**Kick-off: three-phase pad-mounted transformer, 2,600 kVA**

Utilities and site owners want to supply large buildings and chargers straight from the buried medium-voltage loop, without a fenced substation. We will build a transformer in a locked enclosure that stands in the open on a concrete pad. We plan 200 a year.

**Electrical**
- 34.5 kV in, 415/240 V four-wire out, 60 Hz, 2,600 kVA continuous. Steps of 2.5% to ±5%, set while dead.
- The loop passes through at 600 A and stays alive when our unit is switched off. It can feed 25 kA into an internal fault.
- HV impulse level 150 kV. Average winding rise at most 65 K.
- Survives a bolted short circuit on the LV terminals for 2 s.

**Fits to**
- Two HV cables per phase with screened, bolted elbows: interface C, 36 kV, 630 A, M16.
- Four-hole NEMA cable lugs, 14.3 mm holes at 44.45 mm, at least five per LV phase.
- All cables rise through the pad at the front.

**Site and handling**
- At most 2.1 m wide, 3.1 m deep and 2.3 m high, everything included.
- At most 8 t ready to run. Lifted by crane, or by truck forks 150 × 60 mm and 1.5 m long.
- -20 to +40 °C, rain, no auxiliary supply.

**Public safety and service**
- The public can touch it: nothing may be unfastened from outside without our five-sided key and a padlock key.
- The HV side opens only after the LV side.
- One lineworker with an insulated stick can switch off and restore the unit after an overload trip, without opening the transformer itself.

We are a transformer builder with our own plate and winding shops. Welding and winding are manual, and press tooling is limited to simple single-stroke dies.

**Design reasoning**

**What the rating means in amperes, heat and force**

2,600 kVA is 43.5 A a line at 34.5 kV and 3,617 A at 415 V. The HV side is therefore an insulation problem and the LV side a copper problem. I estimate losses of 23 kW, to be shed without a fan. I aim for 6.5% impedance, so an LV short circuit draws 3,617 / 0.065 = 56 kA. Bars and earthing are sized for 63 kA.

A dry transformer would avoid oil, but at a 150 kV impulse level it needs long air gaps and a ventilated case, which admits rain and wires. Mineral oil in a sealed tank insulates and cools together. Nitrogen above it takes up the expansion: 540 L over 2,080 L of oil.

**Where 70 m² of cooling surface can go**

The losses need about 70 m² of radiator, or 63 elements 520 mm wide at 45 mm pitch. Shared between the tank's sides, one stack each, they would stand out about 1.5 m per side and break the 2.1 m width. Two stacks at the rear need 32 elements each and make the unit 3.23 m deep, over the limit. Three stacks of 21 give 2.74 m.

Their middle lies 145 mm above the coils' middle, which drives the oil round. The upper headers are meant to stay under oil at -20 °C. The radiators are welded on, so nothing at the rear can be unbolted.

**Core and coils**

The core has three legs of grain-oriented steel, stepped in five widths to fill a 280 mm circle with about 535 cm² net. Ten LV turns give 239.6 / 10 = 23.96 V a turn, and so 23.96 / (4.44 × 60 × 0.0535) = 1.68 T. The HV delta needs 34,500 / 23.96 = 1,440 turns.

For the LV winding I compare parallel strips with foil. Strips need transposing by hand, and their gaps shift the ampere-turns along the coil, which adds end thrust in a fault. Foil 670 × 2 mm lets the current settle opposite the HV turns, and runs at 2.7 A/mm². The HV winding is paper-covered wire in 84 discs, with taps brought out beside a break at mid-height.

Densified-wood rings and blocks press each coil with 50 kN. Eight M16 tie rods pull two pairs of S355 channels together. Glass bands grip the yokes, so no bolt pierces the steel.

**Leading 3,617 A out**

Copper bars 100 × 12 mm carry 3.0 A/mm² in full section. They run 45 mm apart from centre to centre; at a fault peak of 2.2 × 63 = 139 kA the force is about 2×10⁻⁷ × 139,000² / 0.045 = 86 kN per metre. Four slotted pressboard cleats, a brace and glass-epoxy rods hold them.

Flexible links join the bars to four copper spades cast in epoxy. Outside the tank each spade has twelve holes, which take three lugs on each face. HV and LV bushings sit in stainless inserts, because a steel plate closed round a single phase would heat.

**Keeping the loop alive**

Each phase has two bushings joined under oil by a 50 × 6 mm copper link, at 600 / (41 × 6) = 2.4 A/mm² beside its middle hole. The transformer is tapped off that link through a bought three-pole switch. A four-position loop switch would also cut the loop, but its line contacts would have to carry 600 A. Mine sees 43.5 A, and crews section the loop by moving the elbows, for which there are parking stands.

A bayonet fuse clears overloads and is drawn from the cabinet. A 50 kA current-limiting fuse behind it clears faults in the windings. The tap changer has three decks on one shaft, turned by a lever that locks into one of five holes. Links under a lid would be simpler, but every voltage change would open the tank.

**A thin tank that holds pressure**

A valve vents at 48 kPa and a larger device at 69 kPa, so the tank must bear 75 kPa. Plain plate over the 1.63 × 1.82 m rear would need about 14 mm of S355, some 210 kg more than 5 mm on that wall alone. Four belts of 80 × 100 × 3 mm box tube stiffen the sides as well and weigh about 130 kg.

The widest free strip of the 5 mm wall, under the lowest belt, is 315 mm: 0.075 × 315² / (2 × 5²) = 149 MPa from the gas. A belt with hinged ends would reach about 370 MPa across the rear, beyond yield. I mitre the tubes and weld them to a plate in each corner, which brings it to about 250 MPa.

The 6 mm tank front runs to full width and is also the cabinet's back, which saves a wall and its joint.

**A cabinet that opens in one order**

Walls, header and sill are one weldment of 2.5 mm sheet and tube, bolted from inside. A padlock blocks both the handle and the five-sided bolt. A quarter turn then withdraws two rods and a tongue. The LV door overlaps the HV door's edge, and a sprung hook on the steel barrier still holds the HV door until it is lifted from the LV side. Stays hold both doors at 90°.

**Making 200 a year**

- Plate and sheet are laser or plasma cut, and folded where needed. Channels and tubes are sawn. Side walls, side ribs and base sides are symmetrical enough to serve either side when turned over.
- Radiator panels are the one piece that earns a press die: 126 × 200 = 25,200 a year. Flutes only 4 mm deep with sloping flanks let 1 mm steel form in one stroke.
- Bushings are epoxy, cast under vacuum round their conductors; 2,000 a year justify moulds with a slide for the gasket seat.
- Oil gaskets are die-cut nitrile, 5 mm thick, squeezed to 4 mm against a solid stop.
- Switch, fuses, gauges, valves and flexible links are bought.

**Order of assembly**

Weld base, tank and radiators, test for leaks, and coat. Fit tap changer, switch, bushings and bayonets in the empty tank. Stack the core's legs on the lower yoke, lower the coils, close the upper yoke, press the coils, band the yoke and drive the wedges. Add bars and backup fuses, lower the whole onto four floor pins and connect it. Fit the gauges, weld the cover, close the handholes and fill. Then come barrier, cabinet, roof and doors.

**Check against the brief**

The changes asked for below are not yet in the model that follows, and must be in it before release.

- Ratio: met, 34,500 to 415 V. Continuous rating: to be tested, together with the winding rise. Taps: met, 36 turns in 1,440 is 2.5%, two steps each way.
- Loop: met in layout, since it passes with the switch open; its heating at 600 A is to be tested. Internal fault: met only beyond the backup fuse, which is rated 50 kA. A fault at the switch, the bayonets or their leads is left to the loop's own protection. At 25 kA it could burst the tank, so the backup fuses must move ahead of the switch, on new mounts. For the links and bushings still unfused, the tank needs a 25 kA arc test, as long as the loop's protection takes to clear.
- Impulse level: to be tested.
- Winding rise: to be tested. I expect 61 to 64 K, so the margin is thin.
- LV short circuit, 2 s: to be tested, as is the impedance it rests on.
- Elbows: met, six interface C cones. Lugs: met, six per phase. The neutral keeps four free places, since its earth strap and the strap's nuts take one place on each face.
- Cables from below: met, the cabinet is open to the pad.
- Size: met, 1,832 mm wide (limit 2,100), 2,737 deep with the handle (3,100), 2,080 high (2,300).
- Mass: met as modelled. My tally of the pieces and the oil is about 7,150 kg of the 8,000 allowed, and lifting is based on it; it must be redone with the new base and the thicker belts and core clamps.
- Crane: four lugs, the rear ones at about 26 kN each; a test lift must prove the pads and the tank wall behind them. Forks: not met. They fit the 210 × 70 mm openings, but end less than 0.2 m past my estimate of the centre of gravity, so the unit could tip off: the fork tubes must run across the base instead, so that forks from the side reach 1,500 - 1,820 / 2 = 590 mm past the middle. The rear tube must lie behind the tank, in a base lengthened under the radiators, or the weight would hang almost over the rear fork. The base and the floor under the core's feet must then be worked out again, and the lift from the side tested.
- Temperature range: not yet shown for oil level. Its highest level, about 1,662 mm, stays 14 mm under the bayonets' mouths. Its lowest, about 1,557 mm, covers the inside of the upper headers by only 2 mm, so the filling level must be exact. The fall of 43 mm is itself an estimate: the upper headers must sit lower, by an amount to be worked out from the oil's expansion and the pad's slope. No supply is needed. Rain: to be tested.
- Tampering: met in layout, break-in test to follow. The 1 mm radiator panels are the softest outside surface.
- Opening order: met, since the LV door covers 37 mm of the HV door's edge, and the hook holds that door afterwards.
- Stick operation: not met from the ground. A 1.2 m stick starts with the hands 2.07 m above the pad and ends 0.19 m higher, which is awkward and beyond many lineworkers' reach. Each unit therefore needs a firm platform, which isn't in the model yet, its top 0.4 m above the pad, which brings them down to 2.26 - 0.4 = 1.86 m. It is 1 m deep, since the lineworker steps back about 0.6 m as the fuse comes out, and must stand 0.8 m in front of the cabinet, since the hands move from 0.78 to 1.36 m in front of it; set closer, it would let the lineworker step off its rear edge. The unit must be isolated and vented before a fuse is pulled.

Other trade-offs are mine. At 75 kPa I expect local yielding at the inner edges of the belts' mitres and at the weld at the front post's head. A tear there could let the wall behind it split and spray hot oil: the belts need thicker tube and the post's head a larger joint, worked out until neither yields at 75 kPa. The wall's rounded rear corners, which stand free of the belts, reach an estimated 310 MPa. The core clamps run at an estimated 340 MPa against 355, too thin a margin for an estimate, so their 8 mm channels must be thicker. Lifting the core out means cutting the cover's weld.

design.py (build123d, millimetres) builds the pieces and their assembly, and ends with product, the parts list, where each made piece names the folder of its shop programs. Part 1 of 7:

FILE: design.py
"""Three-phase pad-mounted transformer: 2600 kVA, 34.5 kV delta to 415 V star, 60 Hz, oil filled, loop feed."""
from math import acos, asin, atan2, cos, degrees, hypot, radians, sin, sqrt, tan

from build123d import *


# ---------------------------------------------------------------- main sizes
WIDTH, HEIGHT = 1820, 2080
WALL_Y = 600  # depth of the cabinet, and outer face of the tank front
TANK_BACK = 1625  # outer face of the tank's rear
OIL_LEVEL = 1600  # at 25 C; it is 43 lower at -20 C, and 62 higher at full load on a hot day, still under the bayonets' mouths
M6, M8, M10, M12, M16, UNC_HALF = 6, 8, 10, 12, 16, 12.7  # tapped holes
TAP_DRILL = {M6: 5, M8: 6.8, M10: 8.5, M12: 10.2, M16: 14, UNC_HALF: 10.8}
M6_HOLE, M8_HOLE, M10_HOLE, M12_HOLE, M16_HOLE = 6.6, 9, 11, 13, 17.5
M8_WIDE, M10_WIDE = 10, 12  # where two weldments meet
SLIP = 0.2  # play of a cut hole or slot on what it keys

# ---------------------------------------------------------------- base
BASE_H, CHANNEL_W, CHANNEL_T = 100, 50, 5
BASE_DEPTH, CROSS_Y = TANK_BACK + 20, 620
CHANNEL_L = BASE_DEPTH - CHANNEL_W - CROSS_Y
FORK_X = 435
FORK_OPENING, FORK_R = (210, 70), 10
FORK_TUBE, FORK_TUBE_T = (220, BASE_H), 3
COPE = (2 * CHANNEL_W, 2 * CHANNEL_T + 1)  # cut about each corner of the cross member
FORK_COVER, FORK_COVER_T, FORK_BOLTS = (275, 94), 2.5, (245, 72)
FORK_SQUARE = 6.5  # keys the necks of the covers' bolts
ANCHOR_X, ANCHOR_IN, ANCHOR_D = 760, 28, 18

# ---------------------------------------------------------------- tank
PLATE_T, SIDE_T, FLOOR_T, SIDE_R = 6, 5, 5, 40  # the wide rear corners stand free of the belts
TANK_BAR = 0.75  # the gas pressure that the tank must bear without a set; full load gives 0.42, the valve opens at 0.48 and the cover's device at 0.69
TANK_X = 815  # half the inside width
WALL_IN, FLOOR_Z, WALL_TOP, FRONT_TOP = WALL_Y + PLATE_T, BASE_H + FLOOR_T, 1920, 2075
FLOOR_SIZE = (1750, TANK_BACK + 12 - WALL_IN)
TANK_H, TANK_MID = WALL_TOP - FLOOR_Z, (WALL_TOP + FLOOR_Z) / 2
REAR_T, REAR_X = SIDE_T, 720  # the rear plate is butt welded between the sides' flanges
TANK_SIDE_PATH = [(SIDE_T / 2, WALL_IN), (SIDE_T / 2, TANK_BACK - SIDE_T / 2), (REAR_X - TANK_X, TANK_BACK - SIDE_T / 2)]
SIDE_OUT, RIB_Z, BELT_D, BELT_T = TANK_X + SIDE_T, (470, 860, 1250, 1640), 80, 3
MITRE_BACK = SIDE_T / sqrt(2)  # each tube of a belt stops short of the corner for the plate in the mitre
SIDE_RIB_L, REAR_RIB_L = TANK_BACK - WALL_IN - MITRE_BACK, 2 * (SIDE_OUT - MITRE_BACK)  # along the wall
FRONT_RIB_Z, FRONT_RIB_L, COVER_RIB_X = (600, 1040, 1510), 2 * TANK_X, 340
RIB_CAP, WEEP_D = (116, BASE_H + 10), 8
RIM_W, RIM_T, RIM_X, RIM_BACK = 50, 8, TANK_X - 15, TANK_BACK + 30
COVER_SIZE, COVER_Z = (2 * TANK_X + 40, RIM_BACK - 10 - WALL_IN), WALL_TOP + RIM_T
COVER_TOP = COVER_Z + PLATE_T
HANDHOLE, HANDHOLE_Y, HANDHOLE_LAND = (635, 356), 1080, 45  # 25 x 14 in, lying front to back: an arm reaches both ends of the backup fuses and the tap leads
ACCESS, ACCESS_AT = (457, 254), [(-395, 335), (480, 820)]  # two more of 18 x 10 in, inside the cabinet, under the joints of the HV and the LV bushings
HANDHOLE_R, HANDHOLE_FLANGE_T, LID_T, LID_BAYS = 20, 12, 6, {HANDHOLE: (6, 4), ACCESS: (5, 3)}
LID_GASKET, LID_STOP_IN, LID_BOLT_LINE = (3, 17), 17.5, 30  # from the opening's edge
GASKET_FREE, GASKET_T = 5, 4  # every oil gasket is squeezed by a fifth, and then its stop lands; gaskets are drawn free
GUARD_SIZE, GUARD_H, GUARD_BOLT_X, GUARD_BOLT_Z, GUARD_BAR = (500, 1005), 105, 150, 28, (400, 30, 15)
GUARD_Y, GUARD_HOOK_T, GUARD_SLOT, GUARD_VENT, GUARD_VENT_PITCH = WALL_IN + GUARD_BAR[2], 6, (8, 18), (60, 8), (80, 24)
GUARD_HOOK_OUTLINE = [(-45, 0), (-4, 0), (-4, 20), (8, 20), (12, 24), (12, 32), (8, 36), (-25, 36)]  # from the outside of the guard's rear lip
LUG_T, LUG_H, LUG_Y, LUG_THROAT_R, LUG_R = 20, 190, (700, TANK_BACK - 120), 18, 10
LUG_OUTLINE = [(0, 0), (12, 0), (12, 110), (50, 110), (50, 70), (72, 70), (72, 150), (32, LUG_H), (0, LUG_H)]
LUG_PAD_W, LUG_PAD_H, LUG_PAD_T, LUG_PAD_R = 140, 220, 8, 25
POST_W, POST_D, POST_T, POST_H = 60, 140, 6, COVER_TOP - BASE_H
VENT_AT = (0, 1525)  # relief device on the cover, under the guard

# ---------------------------------------------------------------- radiators
RADIATORS, RADIATOR_PITCH, RADIATOR_Z = 3, 550, 925  # their middle is 145 above the coils', which drives the oil round
ELEMENTS, ELEMENT_W, ELEMENT_PITCH, ELEMENT_FIRST = 21, 520, 45, BELT_D + 30  # standard radiator width and pitch; all 63 elements give 70 m2
ELEMENT_OUT = [ELEMENT_FIRST + k * ELEMENT_PITCH for k in range(ELEMENTS)]
TROUGH_W, TROUGH_H, TROUGH_T, TROUGH_SPAN = 120, 55, 2.5, 1150  # the headers, and the span between their slotted floors; the upper one stays under oil at -20 C
TROUGH_OUT = ELEMENT_OUT[-1] + 25
TROUGH_PATH = [((TROUGH_T - TROUGH_W) / 2, TROUGH_H), ((TROUGH_T - TROUGH_W) / 2, TROUGH_T / 2), ((TROUGH_W - TROUGH_T) / 2, TROUGH_T / 2), ((TROUGH_W - TROUGH_T) / 2, TROUGH_H)]
OIL_PORT, OIL_PORT_R, OIL_PORT_UP, TROUGH_PAD, TROUGH_PAD_R = (110, 48), 6, (TROUGH_H + TROUGH_T) / 2, (180, 100), 20
NECK_W, NECK_L, NECK_IN, NECK_R, NECK_PLAY = 90, 25, 5, 20, 0.3  # an element's open end stands through the header's floor, with this play all round
PANEL_T, PANEL_R, PANEL_RIM, PANEL_CORNER_R = 1, 4, 12, 40
PANEL_CROWN, PANEL_SHOULDER, PANEL_END = (NECK_W / 2, TROUGH_SPAN / 2 - NECK_L), (ELEMENT_W / 2, TROUGH_SPAN / 2 - 125), TROUGH_SPAN / 2 + NECK_IN
FLUTE_PITCH, FLUTE_DEPTH, FLUTE_SLOPE = 56, 4, 30
LAND_W, LAND_SHORT = 12, (85, 100, 120, 145)  # an element's two panels meet between the flutes; from the middle outward, these lands end so far short of the headers
STRAP_W, STRAP_L, STRAP_T = 50, (ELEMENTS - 1) * ELEMENT_PITCH + 20, 2
STRAP_X = ELEMENT_W / 2 + 0.1  # the weld bridges what the trimmed rims vary by
KNEE_T, KNEE_L, KNEE_H, KNEE_X = 4, 500, RADIATOR_Z - TROUGH_SPAN / 2 - TROUGH_H - TROUGH_T - FLOOR_Z, 53
KNEE_OUTLINE = [(0, 0), (12, 0), (KNEE_L, KNEE_H - 12), (KNEE_L, KNEE_H), (25, KNEE_H), (0, KNEE_H - 45)]

# ---------------------------------------------------------------- cabinet
T, R = 2.5, 2.5  # sheet and its inside bend radius
FOLD = T + R
OPENING_X, SILL_TOP, HEADER_Z = 808, 130, 1987
SILL_D, SILL_SOCKET, HEADER_D = 80, 22, 60
ROOF_LIP, ROOF_OVER = 37, 6
ROOF_SIZE = (WIDTH + 2 * ROOF_OVER, WALL_IN + 2 * ROOF_OVER)
EAVES = HEIGHT - T
WALL_H, WALL_MID = EAVES - BASE_H, (EAVES + BASE_H) / 2
SPONGE_FREE, SPONGE_T, SPONGE_W, WALL_COLLAR_D = 4.5, 3, 44, 22  # the cabinet's seal is squeezed by a third, and then the wall lands on its studs' collars
FIX_X = WIDTH / 2 - 24  # line of the cabinet's studs and bolts
WALL_STUDS, WALL_STUD_PITCH = 5, 430
RAIL_W, RAIL_T, RAIL_L, RAIL_Y, RAIL_PITCH = 40, 5, 500, 300, 360
ROOF_STUD_X, SILL_BOLT_X, FRAME_BOLT_Y = 400, (-700, -150, 700), 38
DOOR_GAP, SEAM_X, DOOR_Z0, DOOR_Z1 = 4, 26, 136, 1979
DOOR_X, DOOR_H, DOOR_MID = OPENING_X - DOOR_GAP, DOOR_Z1 - DOOR_Z0, (DOOR_Z0 + DOOR_Z1) / 2
DOOR_D = 30
DOOR_STOP_Y, DOOR_STOP_W, NOTCH_PLAY = DOOR_D + 1, 18, 2
HV_EDGE, LV_EDGE = SEAM_X - DOOR_GAP / 2, SEAM_X + DOOR_GAP / 2
STIFFENER_X, STIFFENER_L = (330, 620), 1660
LABEL_AT, LABEL_SIZE = (-426, 1592), (140, 190)
BARRIER_Z0, BARRIER_Z1, BARRIER_BACK, BARRIER_FLANGE = 5, 2070, 560, 46
BARRIER_STUDS = [(535, z) for z in (250, 780, 1310, 1840)]
TAB_L, TAB_H, TAB_T, TAB_BOLT_Y = 50, 30, 6, 77
TAB_Z = (SILL_TOP + TAB_H / 2, HEADER_Z - TAB_H / 2)
BAFFLE_Y, BAFFLE_T, BAFFLE_H, LV_BAFFLE_L = 50, 5, 20, 736  # behind the gaps over and under the doors
HV_BAFFLE_L = OPENING_X + HV_EDGE - T - TAB_T

# middle lines of the folded sections
SIDE_WALL_PATH = [(WIDTH / 2 - SPONGE_W, WALL_Y - SPONGE_T - T / 2), (WIDTH / 2 - T / 2, WALL_Y - SPONGE_T - T / 2), (WIDTH / 2 - T / 2, T / 2),
                  (OPENING_X + T / 2, T / 2), (OPENING_X + T / 2, DOOR_STOP_Y + T / 2), (OPENING_X - DOOR_STOP_W, DOOR_STOP_Y + T / 2)]
HEADER_PATH = [(HEADER_D, T / 2), (T / 2, T / 2), (T / 2, EAVES - HEADER_Z - T / 2), (HEADER_D, EAVES - HEADER_Z - T / 2)]
LV_DOOR_PATH = [(LV_EDGE + T / 2, DOOR_D), (LV_EDGE + T / 2, T / 2), (DOOR_X - T / 2, T / 2), (DOOR_X - T / 2, DOOR_D)]
HV_DOOR_PATH = [(T / 2 - DOOR_X, DOOR_D), (T / 2 - DOOR_X, T / 2), (HV_EDGE - T / 2, T / 2), (HV_EDGE - T / 2, DOOR_D + T / 2),
                (HV_EDGE + 40, DOOR_D + T / 2), (HV_EDGE + 40, DOOR_D / 2)]
DOOR_END_PATH = [(DOOR_D, (T - DOOR_H) / 2), (T / 2, (T - DOOR_H) / 2), (T / 2, (DOOR_H - T) / 2), (DOOR_D, (DOOR_H - T) / 2)]
STIFFENER_PATH = [(-42, T / 2), (-24, T / 2), (-24, 22), (24, 22), (24, T / 2), (42, T / 2)]
BARRIER_PATH = [(-T / 2, BARRIER_BACK), (-T / 2, DOOR_D + 1.5 * T), (BARRIER_FLANGE, DOOR_D + 1.5 * T)]

# ---------------------------------------------------------------- hinges, latch and stays
HINGE_Z, HINGE_L, LEAF_W, LEAF_T = (358, 1266, 1744), 80, 25, 3
PIN_D, KNUCKLE_BORE, KNUCKLE_L, KNUCKLE_PLAY = 8, 8.2, HINGE_L / 5, 0.3
KNUCKLE_R = KNUCKLE_BORE / 2 + LEAF_T
KNUCKLE_NOTCH = 2 * KNUCKLE_R + 1
PIN_HEAD, PIN_TAIL = (12, 2), (11, 1.5)  # across and high; the tail is spun over in place
PIN_PROFILE = [(PIN_D / 2, -HINGE_L), (PIN_D / 2, 0), (PIN_HEAD[0] / 2, 0), (PIN_HEAD[0] / 2, PIN_HEAD[1])]
HINGE_X, HINGE_Y = OPENING_X - DOOR_GAP / 2, -KNUCKLE_R
DOOR_SWING = 188  # the door then lies against the cabinet's corner
HANDLE_X, HANDLE_Z, HANDLE_D, HANDLE_L, HANDLE_R = 148, 1088, 16, 182, 24
HANDLE_OUT, HANDLE_IN, HANDLE_FLATS, HANDLE_BORE, ROD_CHAMFER = 64, 72, 12, 16.2, 1.5
HANDLE_PATH = [(0, HANDLE_IN, 0), (0, -HANDLE_OUT, 0), (0, -HANDLE_OUT, -HANDLE_L)]
GUARD_TUBE_D, GUARD_TUBE_L, COLLAR_D, HASP_T = 35, 40, 26, 4
PADLOCK_D, PADLOCK_OUT, HASP_L, HASP_W, HASP_PLAY = 10, 29, 49, 22, 1
LOCK_X, LOCK_Z = 117, HANDLE_Z - HANDLE_D / 2 - HASP_T - HASP_PLAY - GUARD_TUBE_D / 2
LOCK_PITCH, LOCK_TURNS, LOCK_SPRING_L, LOCK_BOSS_L, LOCK_HOLE = 1.75, 8, 10, 16.5, 12.6
LOCK_SPRING_D, LOCK_SPRING_WIRE, LOCK_SPRING_FREE = 20, 1.2, 28
LOCK_CLIP_Y = T + LOCK_PITCH * LOCK_TURNS
LOCK_TIP, LOCK_FLANGE, PENTA_R, PENTA_H = -31, LOCK_SPRING_L + 3, 11.4, 9
LOCK_PROFILE = [(5, LOCK_TIP), (6, LOCK_TIP + 1), (6, 0), (8, 0), (8, LOCK_SPRING_L), (12, LOCK_SPRING_L), (12, LOCK_FLANGE)]
LOCK_GROOVE_D, LOCK_GROOVE = 9, (-LOCK_CLIP_Y - 1.15, -LOCK_CLIP_Y)  # for its E-clip
LATCH_Y, LATCH_T, LATCH_R, CRANK = DOOR_D + 2 * T + 0.5, 4, 6, 30
TONGUE_W, LATCH_STOP_R, LATCH_STOP_T = 30, 69, 6
LATCH_STOP_OUTLINE = [(0, 0), (90, 0), (90, 10), (15, 40), (0, 40)]
WAVE_ROOM = 0.7  # the wave washer behind the bush, as pressed
HANDLE_BUSH_D, HANDLE_BUSH_L, LATCH_HUB_D, LATCH_HUB_T = 28, LATCH_Y - T - WAVE_ROOM, 30, 10
HANDLE_THREAD_Y = LATCH_Y + LATCH_T + LATCH_HUB_T - 2
LOCK_BOSS_D, LOCK_SEAT_R, LOCK_SEAT_T, LOCK_SEAT_H, LOCK_SEAT_LEG = 28, 10, 5, 16, 16
LOCK_BOSS_NOSE = [(LOCK_BOSS_D / 2 - 1, LOCK_BOSS_L), (LOCK_BOSS_D / 2, LOCK_BOSS_L - 1)]
TONGUE_PATH = [(22, LATCH_T / 2), (-94, LATCH_T / 2), (-116, LATCH_T / 2 + 22 * tan(radians(15)))]  # with its lead-in
LATCH_OUTLINE = [(20, -48), (20, 44), (-14, 44), (-50, TONGUE_W / 2), (-130, TONGUE_W / 2), (-130, -TONGUE_W / 2), (-62, -TONGUE_W / 2), (-42, -48)]
ROD_D, ROD_R, ROD_RUN_Y, ROD_TIP_Y, ROD_HOLE, ROD_POINT = 10, 15, 60, 16, 16, 4  # the points find their holes with the door 7 ajar
ROD_HOOK_Y, ROD_OFFSET_L, ROD_TIP_L, CRANK_HOLE = LATCH_Y - 11, 80, 130, 10.4
UPPER_ROD_L, LOWER_ROD_L = HEADER_Z + 25 - HANDLE_Z - CRANK, HANDLE_Z - CRANK - SILL_TOP + 26
GUIDE_Z, GUIDE_W, GUIDE_T, GUIDE_HOLE = (DOOR_Z1 - 40, DOOR_Z0 + 40), 32, 4, 10.6
SPLIT_PIN_D, ROD_PIN_Y = 3.2, LATCH_Y - 2.5
HOOK_X, HOOK_Y, HOOK_Z, HOOK_T, HOOK_LIFT = 46, 110, 900, 4, 10  # pivot of the HV door's hook
HOOK_REST, HOOK_BACK, HOOK_NOSE, HOOK_EYE = 5, 25, DOOR_D - 0.5 - HOOK_Y, (-36, 34)  # from the pivot
HOOK_EYE_D, HOOK_EYE_HOLE = 40, 24  # for a gloved finger
HOOK_TAIL, HOOK_SPIGOT, HOOK_SEAT = (40, -6), (8, 6), (32, 20)  # where the spring bears, the tongues that stand in it, and its seat
HOOK_SPRING_D, HOOK_SPRING_WIRE, HOOK_SPRING_FREE, HOOK_SPRING_L = 12, 1, 34, 26
HOOK_OUTLINE = [(14, -14), (22, HOOK_TAIL[1]), (52, HOOK_TAIL[1]), (52, 10), (14, HOOK_BACK), (-88, HOOK_BACK), (-102, 15), (-102, 9), (-84, -HOOK_REST),
                (HOOK_NOSE, -HOOK_REST), (HOOK_NOSE, HOOK_REST), (-40, HOOK_REST), (-14, -14)]
HOOK_SLOT = (2 * HOOK_T, HOOK_BACK / cos(radians(HOOK_LIFT)) + (HOOK_Y - DOOR_D - T) * tan(radians(HOOK_LIFT)) - HOOK_REST)
HOOK_PLAY, HOOK_JOURNAL_D, HOOK_BUSH_D, HOOK_BUSH_BORE = 0.3, 12, 20, 8.5
HOOK_SHOULDER, HOOK_BUSH_L = (HOOK_X - HV_EDGE + s * (HOOK_T / 2 + HOOK_PLAY) for s in (-1, 1))
HOOK_BUSH_PROFILE = [(HOOK_JOURNAL_D / 2, HOOK_BUSH_L), (HOOK_JOURNAL_D / 2, HOOK_SHOULDER), (HOOK_BUSH_D / 2, HOOK_SHOULDER)]
STAY_X, STAY_Y, STAY_L, STAY_D, STAY_R, STAY_COLLAR_D, STAY_COLLAR_T = 560, 67, 460, 14, 21, 22, 4
BOND_Y, BOND_Z = (1.5 * T + STIFFENER_PATH[2][1], 110), (900, 440)  # earth studs on the door's stiffener and on the side wall
BOND_FLANGE = (16, 2)  # the studs' contact face
BOND_D, CLIP_T, CLIP_REACH, CLIP_RUN = 4.8, 2, 16, 70  # the bond's P-clips
STAY_LIFT, STAY_SWING, STAY_PIVOT, STAY_CATCH = 36, 119, 14.5, 15
STAY_PATH = [(0, 0, -40 - STAY_LIFT), (0, 0, 35), (-STAY_L, 0, 35), (-STAY_L, 0, -12)]  # from the sill's top
STAY_PIN_Z = BASE_H - STAY_LIFT - SPLIT_PIN_D / 2
# where the stay's free leg finds the bottom flange of a door that stands at 90 degrees
STAY_HOLE = (HINGE_X - HINGE_Y + STAY_Y - STAY_L * sin(radians(STAY_SWING)), HINGE_X + HINGE_Y - STAY_X + STAY_L * cos(radians(STAY_SWING)))

# ---------------------------------------------------------------- fittings on the tank front
NEMA, NEMA_HOLE, PAD_L = 44.45, 14.3, 90  # NEMA pad
STUD_D, STUD_L = 9.5, 35  # 3/8-16 weld studs
HV_MID, HV_SPAN, HV_RISE, HV_LAND = (-395, 820), 135, 160, 72  # six even lanes: 45 is left between two tees' heads of 90, and 50 beside a leg of 80
HV_PITCH = 2 * HV_SPAN
HV_PHASES = [(HV_MID[0] + k * HV_PITCH, HV_MID[1] + (abs(k) - 0.5) * HV_RISE) for k in (-1, 0, 1)]
HV_A, HV_B = ([(x + s * HV_SPAN / 2, z) for x, z in HV_PHASES] for s in (-1, 1))  # H1 to H3 of the loop's two sides
HV_HOLE, HV_STUD_CIRCLE = 65, 111  # bushing well seat
CONE_TIP, CONE_FOOT, CONE_L, CONE_COLLAR, CONE_TAP = 46, 56, 90, 70, 29  # cone C, 36 kV 630 A, bolted
BUSHING_FLANGE_T, BUSHING_NECK, BUSHING_CLAMP_T = 14, 50, 6
GASKET_STOP, GASKET_W = 3, 10  # the rim of a flange that lands on the tank, and the gasket inside it
HV_FLANGE_D, HV_SHANK_D, HV_SHANK_L, STEM_D, STEM_IN = 98, 63, 130, 32, 135
HV_SHANK_TIP, HV_SHANK_PLAIN, HV_EAR_R, HV_EAR_BLEND = 48, 45, 14, 8
STEM_TIP, STEM_END = BUSHING_NECK + CONE_L, -STEM_IN - 30
STEM_STUD = [(M16 / 2 - 1.5, STEM_END), (M16 / 2, STEM_END + 1.5), (M16 / 2, -STEM_IN), (STEM_D / 2, -STEM_IN)]
STEM_RELIEF_D, STEM_RELIEF = 13.2, (-STEM_IN - 4, -STEM_IN)
SCREEN_R, SCREEN_T, SCREEN_RIM, SCREEN_ENDS, SCREEN_TAG = 26.5, 0.5, 1.5, (-30, 45), (18, 8, 1)
LOOP_W, LOOP_T, LOOP_EDGE_R, LOOP_HOLE = 50, 6, 2, 17
PARKING_UP, PARKING_H, PARKING_SLOT_W, PARKING_SLOT_L = 120, 80, 20, 60  # a stand over the two bushings of each phase
PARKING_OUT = 160  # a parked tee hangs in front of those in service
PARKING_PATH = [(-120, T / 2), (-100, T / 2), (-35, PARKING_OUT), (35, PARKING_OUT), (100, T / 2), (120, T / 2)]
LV_PITCH, LV_MID, LV_Z = 180, 445, 1270
LV_X = [LV_MID + (k - 1.5) * LV_PITCH for k in range(4)]  # X0, X1, X2, X3
LV_INSERT, LV_BODY, LV_OPENING, LV_FLANGE, LV_STUDS = (710, 240), (60, 140), (62, 142), (96, 176), (110, 120)
LV_INSERT_R, LV_BODY_R, LV_OPENING_R, LV_FLANGE_R, LV_SHANK_L = 20, 20, 21, 38, 38
LV_CLAMP, LV_CLAMP_R = (138, 186), 20
SPADE_T, SPADE_R, SPADE_OUT, SPADE_IN, SPADE_FIRST, SPADE_PAD = 20, 3, 360, 135, 90, 90
SPADE_PADS = [(-SPADE_FIRST - 2.5 * NEMA, 6), (SPADE_PAD, 2)]  # middle, and columns of holes
SPADE_KEYS, SPADE_KEY_D, SPADE_SEAL_DEPTH = (-27, 7), 12, 8  # cross holes that the resin fills, and the recess of the seal
SUPPORT_T, SUPPORT_D, SUPPORT_OUT, SUPPORT_UP, SUPPORT_TAP = 12, 40, 343, 145, 24
SUPPORT_H, SUPPORT_R, HANGER_W, HANGER_DROP = 50, 10, 56, 75
BAYONET_PITCH, BAYONET_MID, BAYONET_Z, BAYONET_SLOPE = 160, -520, 1625, 18  # the axis passes 150 under the header's baffle, which leaves room for the stick's head
BAYONET_X = [BAYONET_MID + k * BAYONET_PITCH for k in (-1, 0, 1)]
BAYONET_D, BAYONET_IN, BAYONET_OUT = 48, 405, 205
BAYONET_PULL = BAYONET_IN + BAYONET_OUT
BAYONET_FLANGE_D, BAYONET_BOSS, BAYONET_BOSS_L, BAYONET_KEY = 120, 85, 12, 8
BAYONET_TERMINALS, BAYONET_TERMINAL_X = {-1: 275, 1: 390}, 29  # the line terminal is on the left and the load terminal on the right, so far down the tube
TRAY_Z, TRAY_SIZE, TRAY_LIP = 1530, (480, 240), 25
SWITCH_X, SWITCH_Z, SWITCH_BOSS, SWITCH_POLES, SWITCH_TERMINAL_R = -485, 1230, 36, (140, 220, 300), 80
SWITCH_STOP_D, SWITCH_GASKET_D = 44, 66  # shoulder and gasket, alike on switch and tap changer
SWITCH_BOSS_L, SWITCH_ARM_W, SWITCH_THROW, SWITCH_DIAL_D, SWITCH_TICK_R, SWITCH_PIN_R = 17, 18, 90, 120, 52, 45
NPT_HALF, NPT_ONE, NPT_TWO = (21.3, 1.814), (33.4, 2.209), (60.3, 2.209)  # diameter and pitch
COUPLING_L, PIPE_GRIP, PILOT_L, PILOT_PLAY = 24, 16, 5, 0.5
SMALL_COUPLING_D, LARGE_COUPLING_D, COVER_COUPLING_D = 30, 44, 76
GAS_Z = WALL_TOP - 90
FILLER_AT, LEVEL_AT, DRAIN_AT = (150, GAS_Z), (330, OIL_LEVEL), (690, 140)
THERMOMETER_AT, GAS_AT, PRESSURE_AT, RELIEF_AT = (LV_MID, 1442), (330, GAS_Z), (510, GAS_Z), (690, GAS_Z)
LARGE_PORTS, SMALL_PORTS = [FILLER_AT, LEVEL_AT, DRAIN_AT], [THERMOMETER_AT, GAS_AT, PRESSURE_AT, RELIEF_AT]
DRAIN_L, DRAIN_STEM = 90, 42
EARTH_AT, EARTH_SPAN, EARTH_PAD, EARTH_PAD_T = (HV_MID[0], 565), 600, (90, 50), 20  # the HV bar lies here; the LV bar hangs under the neutral strap
EARTH_BAR, EARTH_BAR_T, EARTH_BAR_PADS = (EARTH_SPAN + PAD_L, 80), 10, 5  # 657 mm2 at a hole, where 63 kA for 2 s need 520
NEUTRAL_PAD_X, NEUTRAL_PAD_Z, NEUTRAL_LAP_Y = -48, -180, -SPADE_FIRST - NEMA / 2  # the strap's foot, from the right face of its spade
NEUTRAL_STRAP_PATH = [(EARTH_BAR_T / 2, NEUTRAL_LAP_Y - PAD_L / 2), (EARTH_BAR_T / 2, -EARTH_PAD_T - 1.5 * EARTH_BAR_T),
                      (NEUTRAL_PAD_X - EARTH_BAR[1] / 2, -EARTH_PAD_T - 1.5 * EARTH_BAR_T)]
NAMEPLATE_AT, NAMEPLATE, NAMEPLATE_R, NAMEPLATE_T = (ACCESS_AT[1][0], 530), (220, 160), 5, 1

# ---------------------------------------------------------------- tap changer
TAP_X, TAP_Z = -240, 1375  # its lugs lie within an arm's length of the rim
TAPS, TAP_STEP, TAP_R, TAP_SHAFT_D, TAP_SHAFT_L = 5, 30, 50, 20, 295
DECK_SIZE, DECK_R, DECK_T, DECK_POSTS, STANDOFF_L = 160, 15, 8, 130, 90
DIAL_D, DIAL_T, DIAL_HOLE, TICK_R, TICK_L, TICK_W, TICK_DEPTH = 170, 6, 7.8, 78, 10, 0.3, 0.3
LEVER_OUT, LEVER_T, LEVER_W, LEVER_TIP, LEVER_TAIL, LEVER_EYE = 20, 12, 32, 74, 90, 18
GLAND_D, GLAND_FLATS, GLAND_SPIGOT, GLAND_BACK, GLAND_PITCH = 68, 32, 36, 30, 2
GLAND_IN, GLAND_OUT, GLAND_SCREWS, GLAND_TAP = GLAND_BACK + DECK_T, LEVER_OUT - 0.2, 54, 12
GLAND_FRONT = [(SWITCH_BOSS / 2 - 1.5, GLAND_OUT), (SWITCH_BOSS / 2, GLAND_OUT - 1.5), (SWITCH_BOSS / 2, -PLATE_T), (SWITCH_STOP_D / 2, -PLATE_T),
               (SWITCH_STOP_D / 2, -PLATE_T - GASKET_T), (GLAND_D / 2, -PLATE_T - GASKET_T)]
GLAND_REAR = [(GLAND_SPIGOT / 2 - 1, -GLAND_IN), (GLAND_SPIGOT / 2, 1 - GLAND_IN), (GLAND_SPIGOT / 2, -GLAND_BACK), (GLAND_D / 2, -GLAND_BACK)]
GLAND_BORE = [(TAP_SHAFT_D / 2 + 1, -GLAND_IN), (TAP_SHAFT_D / 2, 3 - GLAND_IN), (TAP_SHAFT_D / 2, GLAND_OUT)]  # with a lead-in for the O-rings
GLAND_RELIEF_D, GLAND_RELIEF = 33, (2, 5)
SPINDLE_D, SPINDLE_FLATS, SPINDLE_OUT, SOCKET_D, SOCKET_BORE = TAP_SHAFT_D - 0.08, 9, LEVER_OUT + LEVER_T + 17, 30, TAP_SHAFT_D + 0.1
SOCKET_FLOOR, SPINDLE_IN = GLAND_IN + 10, GLAND_IN + 35
SPINDLE_PROFILE = [(4.8, SPINDLE_OUT), (6, SPINDLE_OUT - 1.2), (6, LEVER_OUT), (SPINDLE_D / 2 - 0.7, LEVER_OUT), (SPINDLE_D / 2, LEVER_OUT - 2),
                   (SPINDLE_D / 2, -GLAND_IN), (SOCKET_D / 2, -GLAND_IN)]
SOCKET_RIM = [(SOCKET_D / 2 - 1.5, -SPINDLE_IN), (SOCKET_D / 2, 1.5 - SPINDLE_IN)]
SEAL_OUT, SEAL_BORE, SEAL_CORD = (-4, 8), 15, 3
SEAL_GROOVES = [(z - 2, z + 2) for z in SEAL_OUT]
TAP_LOCK_D, TAP_LOCK_PITCH, TAP_LOCK_TURNS, TAP_LOCK_THREAD, KNOB_D, KNOB_L = M12, 1.75, 4, 16, 24, 12
TAP_POINT_D, TAP_NECK_D, TAP_CLIP_D = 7, 9.5, 8
TAP_LOCK_L, TAP_LOCK_SEAT, TAP_CLIP_Z, KNOB_Z = LEVER_OUT + LEVER_T - 1, LEVER_OUT + LEVER_T - DIAL_T, -LEVER_T - TAP_LOCK_TURNS * TAP_LOCK_PITCH, 4
TAP_LOCK_PROFILE = [(TAP_POINT_D / 2 - 1, -TAP_LOCK_L), (TAP_POINT_D / 2, 1 - TAP_LOCK_L), (TAP_POINT_D / 2, -TAP_LOCK_SEAT), (TAP_NECK_D / 2, -TAP_LOCK_SEAT),
                    (TAP_NECK_D / 2, -TAP_LOCK_THREAD - 1), (TAP_LOCK_D / 2, -TAP_LOCK_THREAD), (TAP_LOCK_D / 2, KNOB_Z),
                    (KNOB_D / 2 - 1, KNOB_Z), (KNOB_D / 2, KNOB_Z + 1), (KNOB_D / 2, KNOB_Z + KNOB_L)]
TAP_LOCK_RELIEF_D, TAP_LOCK_RELIEF, TAP_CLIP_GROOVE = 9.4, (KNOB_Z - 3, KNOB_Z), (TAP_CLIP_Z - 1.1, TAP_CLIP_Z)
DETENT_D, DETENT_L, DETENT_BALL, DETENT_HOLE, DETENT_GAP, DETENT_STROKE = M12, 22, 8, 6, 1.2, 2.5  # a ball plunger in the lever clicks into the dial at each tap
DETENT_Z = DIAL_T + sqrt(DETENT_BALL ** 2 - DETENT_HOLE ** 2) / 2
CONTACT_D, CONTACT_HEAD, CONTACT_L, CONTACT_PLAIN = 15, 4, 21, 11.5
CONTACT_HOLE, CONTACT_SHANK_D, CONTACT_SEAT = 12, 12.08, DECK_T + 2  # the knurled shank is pressed through the deck, and its end is the lug's seat
CONTACT_PROFILE = [(2.3, -CONTACT_L), (3, 0.7 - CONTACT_L), (3, -CONTACT_SEAT), (CONTACT_SHANK_D / 2 - 0.4, -CONTACT_SEAT), (CONTACT_SHANK_D / 2, 1.5 - CONTACT_SEAT),
                   (CONTACT_SHANK_D / 2, 0), (CONTACT_D / 2, 0)]
CONTACT_FACE = [(CONTACT_D / 2 - 1, CONTACT_HEAD), (CONTACT_D / 2, CONTACT_HEAD - 1)]
SHOE_D, SHOE_T, SHOE_CHAMFER, SHOE_R = 32, 10, 1, TAP_R * cos(radians(TAP_STEP / 2))
SHOE_SPRING_D, SHOE_SPRING_WIRE, SHOE_SPRING_FREE, SHOE_SPRING_L = 22, 1.6, 24, 12
ROTOR_W, ROTOR_T, ROTOR_GAP = 40, 25, 8
SHOE_SUNK = CONTACT_HEAD + SHOE_T - ROTOR_GAP
ROTOR_POCKETS = [(SHOE_D + 0.3, SHOE_SUNK + 3), (SHOE_SPRING_D + 1, SHOE_SUNK + SHOE_SPRING_L)]  # diameter and depth, for shoe and spring
DECK_Y = [WALL_Y + GLAND_IN + STANDOFF_L + k * (STANDOFF_L + DECK_T) for k in range(3)]
ROTOR_Y = [y - ROTOR_GAP - ROTOR_T / 2 for y in DECK_Y]
SPINDLE_PIN_Y = WALL_Y + (SOCKET_FLOOR + SPINDLE_IN) / 2
SHAFT_PINS = [y - WALL_Y - SOCKET_FLOOR for y in (SPINDLE_PIN_Y, *ROTOR_Y)]
TAP_ANGLES = [90 + (k - TAPS // 2) * TAP_STEP for k in range(TAPS)]
CONTACT_ANGLES = [270 + (k - TAPS / 2) * TAP_STEP for k in range(TAPS + 1)]
STOP_PIN_D, STOP_PIN_L = 10, 32
CROSS_PIN_D = 6  # reamed, for the rotors' bolts too: play here would set the shoes off their contacts
PIN_RIDGES = 0.05  # the grooved pin's three ridges stand 0.25 over its size, and are drawn as a plain oversize
STOP_ANGLES = [90 + s * (2 * TAP_STEP + degrees(asin((LEVER_W + STOP_PIN_D) / 2 / TAP_R))) for s in (1, -1)]
SWITCH_PIN_ANGLES = [90 + SWITCH_THROW / 2 + s * (SWITCH_THROW / 2 + degrees(asin((SWITCH_ARM_W + STOP_PIN_D) / 2 / SWITCH_PIN_R))) for s in (-1, 1)]
SWITCH_TICK_ANGLES = [270, 270 + SWITCH_THROW]  # closed and open

# ---------------------------------------------------------------- core and coils
KVA, HV_VOLTS, LV_VOLTS, HERTZ = 2600, 34500, 415, 60
FOIL_T, HV_WIRE, LAMINATION_T = 2, (5, 1.8), 0.27
LV_TURNS, HV_TURNS, TAP_TURNS = 10, 1440, 36  # 23.96 V a turn, 1.68 T; HV at the middle tap
CORE_STEPS = [(270, 74), (240, 144), (200, 196), (150, 236), (90, 264)]  # strip width, and depth of the stack over that packet
CORE_Y, LEG_PITCH, WINDOW_H = 1320, 514, 780
YOKE_PAD_T, YOKE_PAD_PLAY = 15, 5.5  # under the widest packet, and beside each step
LEG_X = [-LEG_PITCH, 0, LEG_PITCH]
CORE_W, CORE_D = CORE_STEPS[0][0], CORE_STEPS[-1][1]
YOKE_SPAN = WINDOW_H + CORE_W
YOKE_Z = [FLOOR_Z + YOKE_PAD_T + CORE_W / 2 + k * YOKE_SPAN for k in (0, 1)]
COIL_Z = sum(YOKE_Z) / 2
LV_H, FOIL_H = 700, 670  # the LV winding's paper, and its foil
DISCS, DISC_TURNS, WIRE_PAPER, DISC_SPACER, TAP_BREAK = 84, 18, 0.5, 2, 14  # the paper counts both sides; the break parts the HV winding's two halves
DISC_H = HV_WIRE[0] + WIRE_PAPER
HV_H, TAP_PITCH = DISCS * DISC_H + (DISCS - 2) * DISC_SPACER + TAP_BREAK, 2 * (DISC_H + DISC_SPACER)
STICK_W, STICK_T, DUCT, GAP_T, GAP = 10, 6, 6.1, 10, 10.1  # sticks of the LV winding's duct, and of the main gap; a duct is a stick and its glue
STICK_R, STICK_ANGLES, NOSE_STICK_ANGLES, DUCT_ARC = 2, (-36, *range(-20, 201, 20), 216), (-50, -80), (-39, 258)  # the discs' spacers are keyed on the sticks
TUBE_R, LV_R, LV_DUCT_R = 141, (144, 172), 155
BARRIER_R = (LV_R[1] + GAP, 190)
HV_R = (BARRIER_R[1] + GAP, BARRIER_R[1] + GAP + DISC_TURNS * (HV_WIRE[1] + WIRE_PAPER) + 0.5)  # 28 from the LV winding and its leads, 30 from the next phase, for a test at 70 kV
END_RING_PLAY = 0.5
LV_NOSE, HV_NOSE, NOSE_R = 12, 24, 138  # the coil bulges to a flat over its start lead, and again over its finish lead
PHASE_BARRIER_T, PHASE_BARRIER_W = 8, 300  # with its two sticks it slides between the coils with 2 to spare
CLAMP_H, CLAMP_W, CLAMP_T, CLAMP_L, LINER_T = 140, 60, 8, 1580, 3
CLAMP_BACK, CLAMP_HOLE = CORE_D / 2 + LINER_T, 34
CLAMP_LINE, CLAMP_TOP = CLAMP_BACK + CLAMP_HOLE, YOKE_Z[1] + CLAMP_H / 2
YOKE_BOLT_X, YOKE_BOLT_L, CLAMP_SPACER_W = 715, 340, 110  # beyond the yokes' ends: no bolt passes the steel, and the upper clamps follow the tie rods down
BAND_PITCH, BAND_W, BAND_WINDOW, BAND_NOTCH = 176, 25, (27, 100), (44, 52, 8)  # two bands in each window; one passes a notch in the fuse saddles
BAND_X = [s * (LEG_PITCH + e * BAND_PITCH) / 2 for s in (1, -1) for e in (-1, 1)]
SLEEVE_D, SLEEVE_BORE, SLEEVE_L = 24, 17, YOKE_SPAN - CLAMP_H - 10  # the tie rods can take up 10
YOKE_SHIELD = (LEG_PITCH - CORE_W - 5, CORE_D)
WINDOW_BLOCK = (LEG_PITCH - 2 * TUBE_R, 60, (WINDOW_H - LV_H) / 2 - LINER_T)
WEDGE_W, WEDGE_T, WEDGE_ENDS, WEDGE_SLOPE, WEDGE_PITCH = 60, 15, (-180, 40), 4, 120  # driven 143 further, a wedge follows the tie rods' 10
TIE_END_X, TIE_GAUGE, TIE_L = 750, 30, 980  # the tie rods pull close to the clamp's web and well in from its ends
TIE_X = (-TIE_END_X, -LEG_PITCH / 2, LEG_PITCH / 2, TIE_END_X)
BLOCK_SIZE, BLOCK_R, BLOCK_LEAN, BLOCK_ANGLES = (113, 50, (YOKE_SPAN - CLAMP_H - LV_H) / 2), 142, 10, (60, 120, 240, 300)
FOOT_X, FOOT_H, FOOT_T, FOOT_L, FOOT_PIN, FLOOR_PIN_D = FORK_X + FORK_TUBE[0] / 2 - 10, YOKE_Z[0] - CLAMP_H / 2 - FLOOR_Z, 6, 120, 86, 40
FOOT_HOLE, FLOOR_PIN_TIP = FLOOR_PIN_D + 2, [(10, 40), (FLOOR_PIN_D / 2, 20)]
FLOOR_PIN_HEEL = [(FLOOR_PIN_D / 2 - 4, 0), (FLOOR_PIN_D / 2, 4)]  # the weld fills this chamfer and is dressed flush, so that the foot lies flat
EYE_X, EYE_T, CORE_STAY_X, BRACKET_UP, BRACKET_PITCH, BRACKET_SIZE = 668, 12, 728, 55, 120, (20, 170, 50)
BRACKET_X = TANK_X - BRACKET_SIZE[0]
EYE_SIZE, EYE_R, EYE_UP, EYE_HOLE = (56, 85), 25, 55, 26
CORE_STAY_T, CORE_STAY_R, CORE_STAY_EDGE, CORE_STAY_SLOT = 6, 8, 35, (38, 18)  # the slots give 13 each way across the tank and in height, and 6 from front to back
CORE_STAY_WASHER = (13, 35, 5)  # thick and hard, to bridge a slot
CORE_STAY_PATH = [(-CORE_STAY_EDGE, CORE_STAY_T / 2), *[(BRACKET_X - CORE_STAY_X - CORE_STAY_T / 2, z) for z in (CORE_STAY_T / 2, BRACKET_UP + CORE_STAY_EDGE)]]
CORE_EARTH_X, CORE_EARTH_W, CORE_EARTH_T, CORE_EARTH_R, CORE_EARTH_IN = 85, 40, 0.5, 1.5, 50
CORE_EARTH_Y = (CORE_STEPS[-2][1] + CORE_EARTH_T) / 2  # between the two outer packets
CORE_EARTH_PATH = [(CORE_EARTH_Y - CLAMP_LINE, (CORE_STEPS[-1][0] - CLAMP_H) / 2 - CORE_EARTH_IN), (CORE_EARTH_Y - CLAMP_LINE, 15), (-36, 15), (-22, CORE_EARTH_T / 2), (20, CORE_EARTH_T / 2)]
LEAD_CLEAT_X, LEAD_LINE, LEAD_HOLE = (-630, -85, 425), 258, 7.5  # the HV leads come down behind the rear clamp
LEAD_REACH, CLEAT_END, LEAD_POST_X = LEAD_LINE - CLAMP_LINE, 22, 265
BATTEN_SIZE, BATTEN_TAPES, LEAD_OFF = (50, 15, LV_H + 50), (110, -250), 56  # the delta's links run down battens, this far off the windings
FEED_CLEAT_X, FEED_CLEAT_ENDS, FEED_SCREW_Y = (SWITCH_X, -330), (WALL_IN + 6, 950), (WALL_IN + 19, WALL_IN + 37)  # under the middle front rib

# ---------------------------------------------------------------- LV bars and backup fuses
BAR_W, BAR_T, BAR_R, BAR_EDGE_R, BUS_PITCH = 100, 12, 18, 4, 45
START_UP, FINISH_UP = 236, 281  # the leads' upturned ends, in front of the leg's axis
NEUTRAL_Z, NEUTRAL_Y, BUS_Y = LV_Z + 120, CORE_Y - START_UP - BAR_T, CORE_Y - FINISH_UP - BAR_T
BUS_PAD_Y, JOGGLE_X = 825, [(-175, 60), (80,), ()]  # where each phase bar steps forward by one pitch
START_LEAD_PATH = [(-LV_R[0] - BAR_T / 2, -LV_H / 2), (-LV_R[0] - BAR_T / 2, LV_H / 2 + 76), (-START_UP, LV_H / 2 + 76), (-START_UP, NEUTRAL_Z + BAR_W / 2 - COIL_Z)]
FINISH_LEAD_PATH = [(-LV_R[1] - LV_NOSE - BAR_T / 2, -LV_H / 2), (-LV_R[1] - LV_NOSE - BAR_T / 2, LV_H / 2 + 36), (-FINISH_UP, LV_H / 2 + 36), (-FINISH_UP, LV_Z + BAR_W / 2 - COIL_Z)]
BUS_END_X = [x + (SPADE_T - BAR_T) / 2 for x in LV_X]
NEUTRAL_LINK_PATH = [(-125, 0), (0, 0), (0, BUS_PAD_Y - BAR_W / 2 - NEUTRAL_Y + BAR_T)]
CLEAT_X, WOOD_T, CLEAT_H, CLEAT_HEEL = (-85, 265, 425, 630), 30, 125, 25  # a cleat stands within 120 of each bar's corner
FEED_CLEAT_Z = FRONT_RIB_Z[1] - (BASE_H + WOOD_T) / 2
COMB_BACK, COMB_NEUTRAL = CLAMP_HOLE - CLAMP_W, NEUTRAL_Y - CORE_Y + CLAMP_LINE  # from the cleat's bolt
COMB_NOSE, COMB_BROW, COMB_TAIL, COMB_RELIEF = COMB_NEUTRAL - 4 * BUS_PITCH, -20, -355, 8
COMB_HOLE, LEAD_ROD_L, LEAD_SPACER = 17, 150, (60, 60, BUS_PITCH - BAR_T)
COMB_RODS = [(z - (BAR_W + COMB_HOLE) / 2 - CLAMP_TOP, back - COMB_NOSE) for z, back in ((LV_Z, COMB_NEUTRAL - (BAR_T + SLIP) / 2), (NEUTRAL_Z, COMB_BACK))]  # height and grip
COMB_ROD_L, NEUTRAL_ROD_L, ROD_PROUD = 210, 270, 18
TAP_RUN_Z, TAP_FORK, TAP_SPREAD = (1130, 1050, 1120), 175, 97  # where each coil's tap leads cross to the tap changer, how far under its shaft they part, and how wide the outer two swing
TAP_BUNDLE_R = 12.5  # six leads in their tape
BRACE_SIZE, BRACE_T, BRACE_Y, BRACE_NOTCH = (680, 290), 25, 887, 170
FUSE_MID, FUSE_Z, FUSE_D, FUSE_BODY, FUSE_CAP_D, FUSE_CAP_L = -345, 1510, 76, 442, 45, 33  # HV fuse 442
FUSE_X = [FUSE_MID + k * BAYONET_PITCH for k in (-1, 0, 1)]
SADDLE_L, SADDLE_ROD_L, SADDLE_CAP_L, SADDLE_CAP_H, CAP_BOLTS, CAP_BOLT_L = 480, 180, 130, 55, 100, 130
SADDLE_H, SADDLE_HEAD, SADDLE_FOOT, SADDLE_GAP, CAP_HOLE = FUSE_Z - CLAMP_TOP, 105, 230, 1, 11
CAP_NUT_Z, NUT_WINDOW = -60, (34, 30, 7)
SADDLE_ROD_X = [FUSE_MID + s * BAYONET_PITCH / 2 for s in (-1, 1)]
CLAMP_FIXINGS = sorted({s * x for s in (-1, 1) for x in (LEAD_POST_X, *CLEAT_X, *LEAD_CLEAT_X, *SADDLE_ROD_X, CORE_STAY_X)})  # one pattern serves front and rear

UP = (Align.CENTER, Align.CENTER, Align.MIN)
DOWN = (Align.CENTER, Align.CENTER, Align.MAX)


# ================================================================ sketches that several pieces share
def polar(r, angle):
    return r * cos(radians(angle)), r * sin(radians(angle))


def corners(w, h):
    return [(sx * w / 2, sy * h / 2) for sx in (-1, 1) for sy in (-1, 1)]


def outline(points, plane=Plane.XY):
    with BuildSketch(plane) as sketch:
        Polygon(*points, align=None)
    return sketch.sketch


def turned(points):
    """Half section (radius, z) of a round piece."""
    return outline(points, Plane.XZ)


def turned_solid(profile):
    return turned([(0, profile[0][1]), *profile, (0, profile[-1][1])])


def groove_section(d, edges):
    return turned([(d / 2, edges[0]), (d, edges[0]), (d, edges[1]), (d / 2, edges[1])])


def folded(path, t, r, plane=Plane.XY):
    """Section of a strip t thick, bent with inside radius r along its middle line."""
    points = [Vector(*p) for p in path]
    ways = [(b - a).normalized() for a, b in zip(points, points[1:])]
    across = [Vector(-w.Y, w.X) * (t / 2) for w in ways]
    with BuildSketch(plane) as sketch:
        with BuildLine():
            for side in (1, -1):
                at = points[0] + across[0] * side
                for k, corner in enumerate(points[1:-1]):
                    setback = (r + t / 2) * tan(acos(ways[k].dot(ways[k + 1])) / 2)
                    start = corner - ways[k] * setback + across[k] * side
                    Line(at, start)
                    at = corner + ways[k + 1] * setback + across[k + 1] * side
                    TangentArc(start, at, tangent=ways[k])
                Line(at, points[-1] + across[-1] * side)
            Line(points[0] + across[0], points[0] - across[0])
            Line(points[-1] + across[-1], points[-1] - across[-1])
        make_face()
    return sketch.sketch

def channel(h=BASE_H, w=CHANNEL_W, t=CHANNEL_T):
    """Channel section across X: its back on y = 0, its flanges toward +y."""
    return outline([(0, -h / 2), (w, -h / 2), (w, t - h / 2), (t, t - h / 2), (t, h / 2 - t), (w, h / 2 - t), (w, h / 2), (0, h / 2)], Plane.YZ)


def box_section(w, h, wall, plane=Plane.XY):
    with BuildSketch(plane) as sketch:
        RectangleRounded(w, h, 2 * wall)
        offset(amount=-wall, mode=Mode.SUBTRACT)
    return sketch.sketch


def mitred(length):
    """Plan of a base channel with both ends cut at 45 degrees."""
    return outline([(-length / 2, 0), (length / 2, 0), (length / 2 - CHANNEL_W, CHANNEL_W), (CHANNEL_W - length / 2, CHANNEL_W)])


def pan_path(size, lip):
    """Middle line across a sheet whose two edges are turned down; its top is z = 0."""
    return [((T - size) / 2, -lip), ((T - size) / 2, -T / 2), ((size - T) / 2, -T / 2), ((size - T) / 2, -lip)]


def pan(size, lip):
    """A sheet with all four edges turned down and its corners welded; its top is z = 0."""
    w, d = size
    with BuildPart() as p:
        extrude(folded(pan_path(w, lip), T, R, Plane.XZ), d / 2 - FOLD, both=True)
        extrude(folded(pan_path(d, lip), T, R, Plane.YZ), w / 2 - FOLD, both=True)
        with Locations((0, 0, -FOLD)), GridLocations(0, d - T, 1, 2):  # front and rear lips close the corners
            Box(w, T, lip - FOLD, align=DOWN)
    return p.part


def handhole_bolts(opening):
    w, d = (size + 2 * LID_BOLT_LINE for size in opening)
    nx, ny = LID_BAYS[opening]
    return [(w * (i / nx - 0.5), d * (j / ny - 0.5)) for i in range(nx + 1) for j in range(ny + 1) if i in (0, nx) or j in (0, ny)]


def wall_stud_places():
    return [(s * FIX_X, WALL_MID + (k - (WALL_STUDS - 1) / 2) * WALL_STUD_PITCH) for s in (1, -1) for k in range(WALL_STUDS)]


def rail_bolt_places():
    return [(s * FIX_X, RAIL_Y + e * RAIL_PITCH / 2) for s in (1, -1) for e in (-1, 1)]


def header_stud_places():
    return [(s * ROOF_STUD_X, FRAME_BOLT_Y) for s in (1, -1)]


def hv_stud_places():
    return [(x + u, z + w) for x, z in HV_A + HV_B for u, w in (polar(HV_STUD_CIRCLE / 2, a) for a in (90, 210, 330))]


def on_hv_insert(places):
    return [(x - HV_MID[0], z - HV_MID[1]) for x, z in places]


def hv_insert_face():
    with BuildSketch() as sketch:
        Rectangle(2 * HV_PITCH + HV_SPAN, HV_RISE)
        offset(amount=HV_LAND)
    return sketch.sketch


def lv_stud_places():
    return [(x + u, LV_Z + w) for x in LV_X for u, w in corners(*LV_STUDS)]


def support_post_places():
    return [(LV_MID + s * LV_PITCH, LV_Z + SUPPORT_UP) for s in (1, -1)]


def handhole_plate(opening, t, hole, inside=None):
    """Flange, stop or lid of a handhole; inside is how far its own opening lies outside the tank's."""
    with BuildPart() as p:
        with BuildSketch():
            RectangleRounded(*(size + 2 * HANDHOLE_LAND for size in opening), HANDHOLE_R)
            if inside is not None:
                RectangleRounded(*(size + 2 * inside for size in opening), HANDHOLE_R + inside, mode=Mode.SUBTRACT)
            with Locations(*handhole_bolts(opening)):
                Circle(hole / 2, mode=Mode.SUBTRACT)
        extrude(amount=t)
    return p.part


def lid_gasket(opening):
    with BuildPart() as p:
        with BuildSketch():
            for edge, mode in zip(LID_GASKET[::-1], (Mode.ADD, Mode.SUBTRACT)):
                RectangleRounded(*(size + 2 * edge for size in opening), HANDHOLE_R + edge, mode=mode)
        extrude(amount=GASKET_FREE)
    return p.part


def nose_corner(nose):
    """The centre of the right corner of a coil's nose, and the angle at which the turns leave the circle for it."""
    centre = Vector(BAR_W / 2, -NOSE_R - nose)
    return centre, degrees(atan2(centre.Y, centre.X) + acos(NOSE_R / centre.length))


def coil_face(r, nose):
    """A circle that runs out to a flat as wide as the lead bar, nose beyond its radius, toward -y."""
    centre, leave = nose_corner(nose)
    a, b, c = Vector(*polar(r, leave)), centre + Vector(*polar(r - NOSE_R, leave)), Vector(BAR_W / 2, -r - nose)
    with BuildSketch() as sketch:
        with BuildLine():
            ThreePointArc(a, (0, r), (-a.X, a.Y))
            Line((-c.X, c.Y), c)
            for s in (1, -1):
                TangentArc((s * c.X, c.Y), (s * b.X, b.Y), tangent=(s, 0))
                Line((s * b.X, b.Y), (s * a.X, a.Y))
        make_face()
    return sketch.sketch


def coil_section(radii):
    outer, inner = coil_face(radii[1], HV_NOSE), coil_face(radii[0], HV_NOSE)
    with BuildSketch() as sketch:
        add(outer)
        add(inner, mode=Mode.SUBTRACT)
    return sketch.sketch
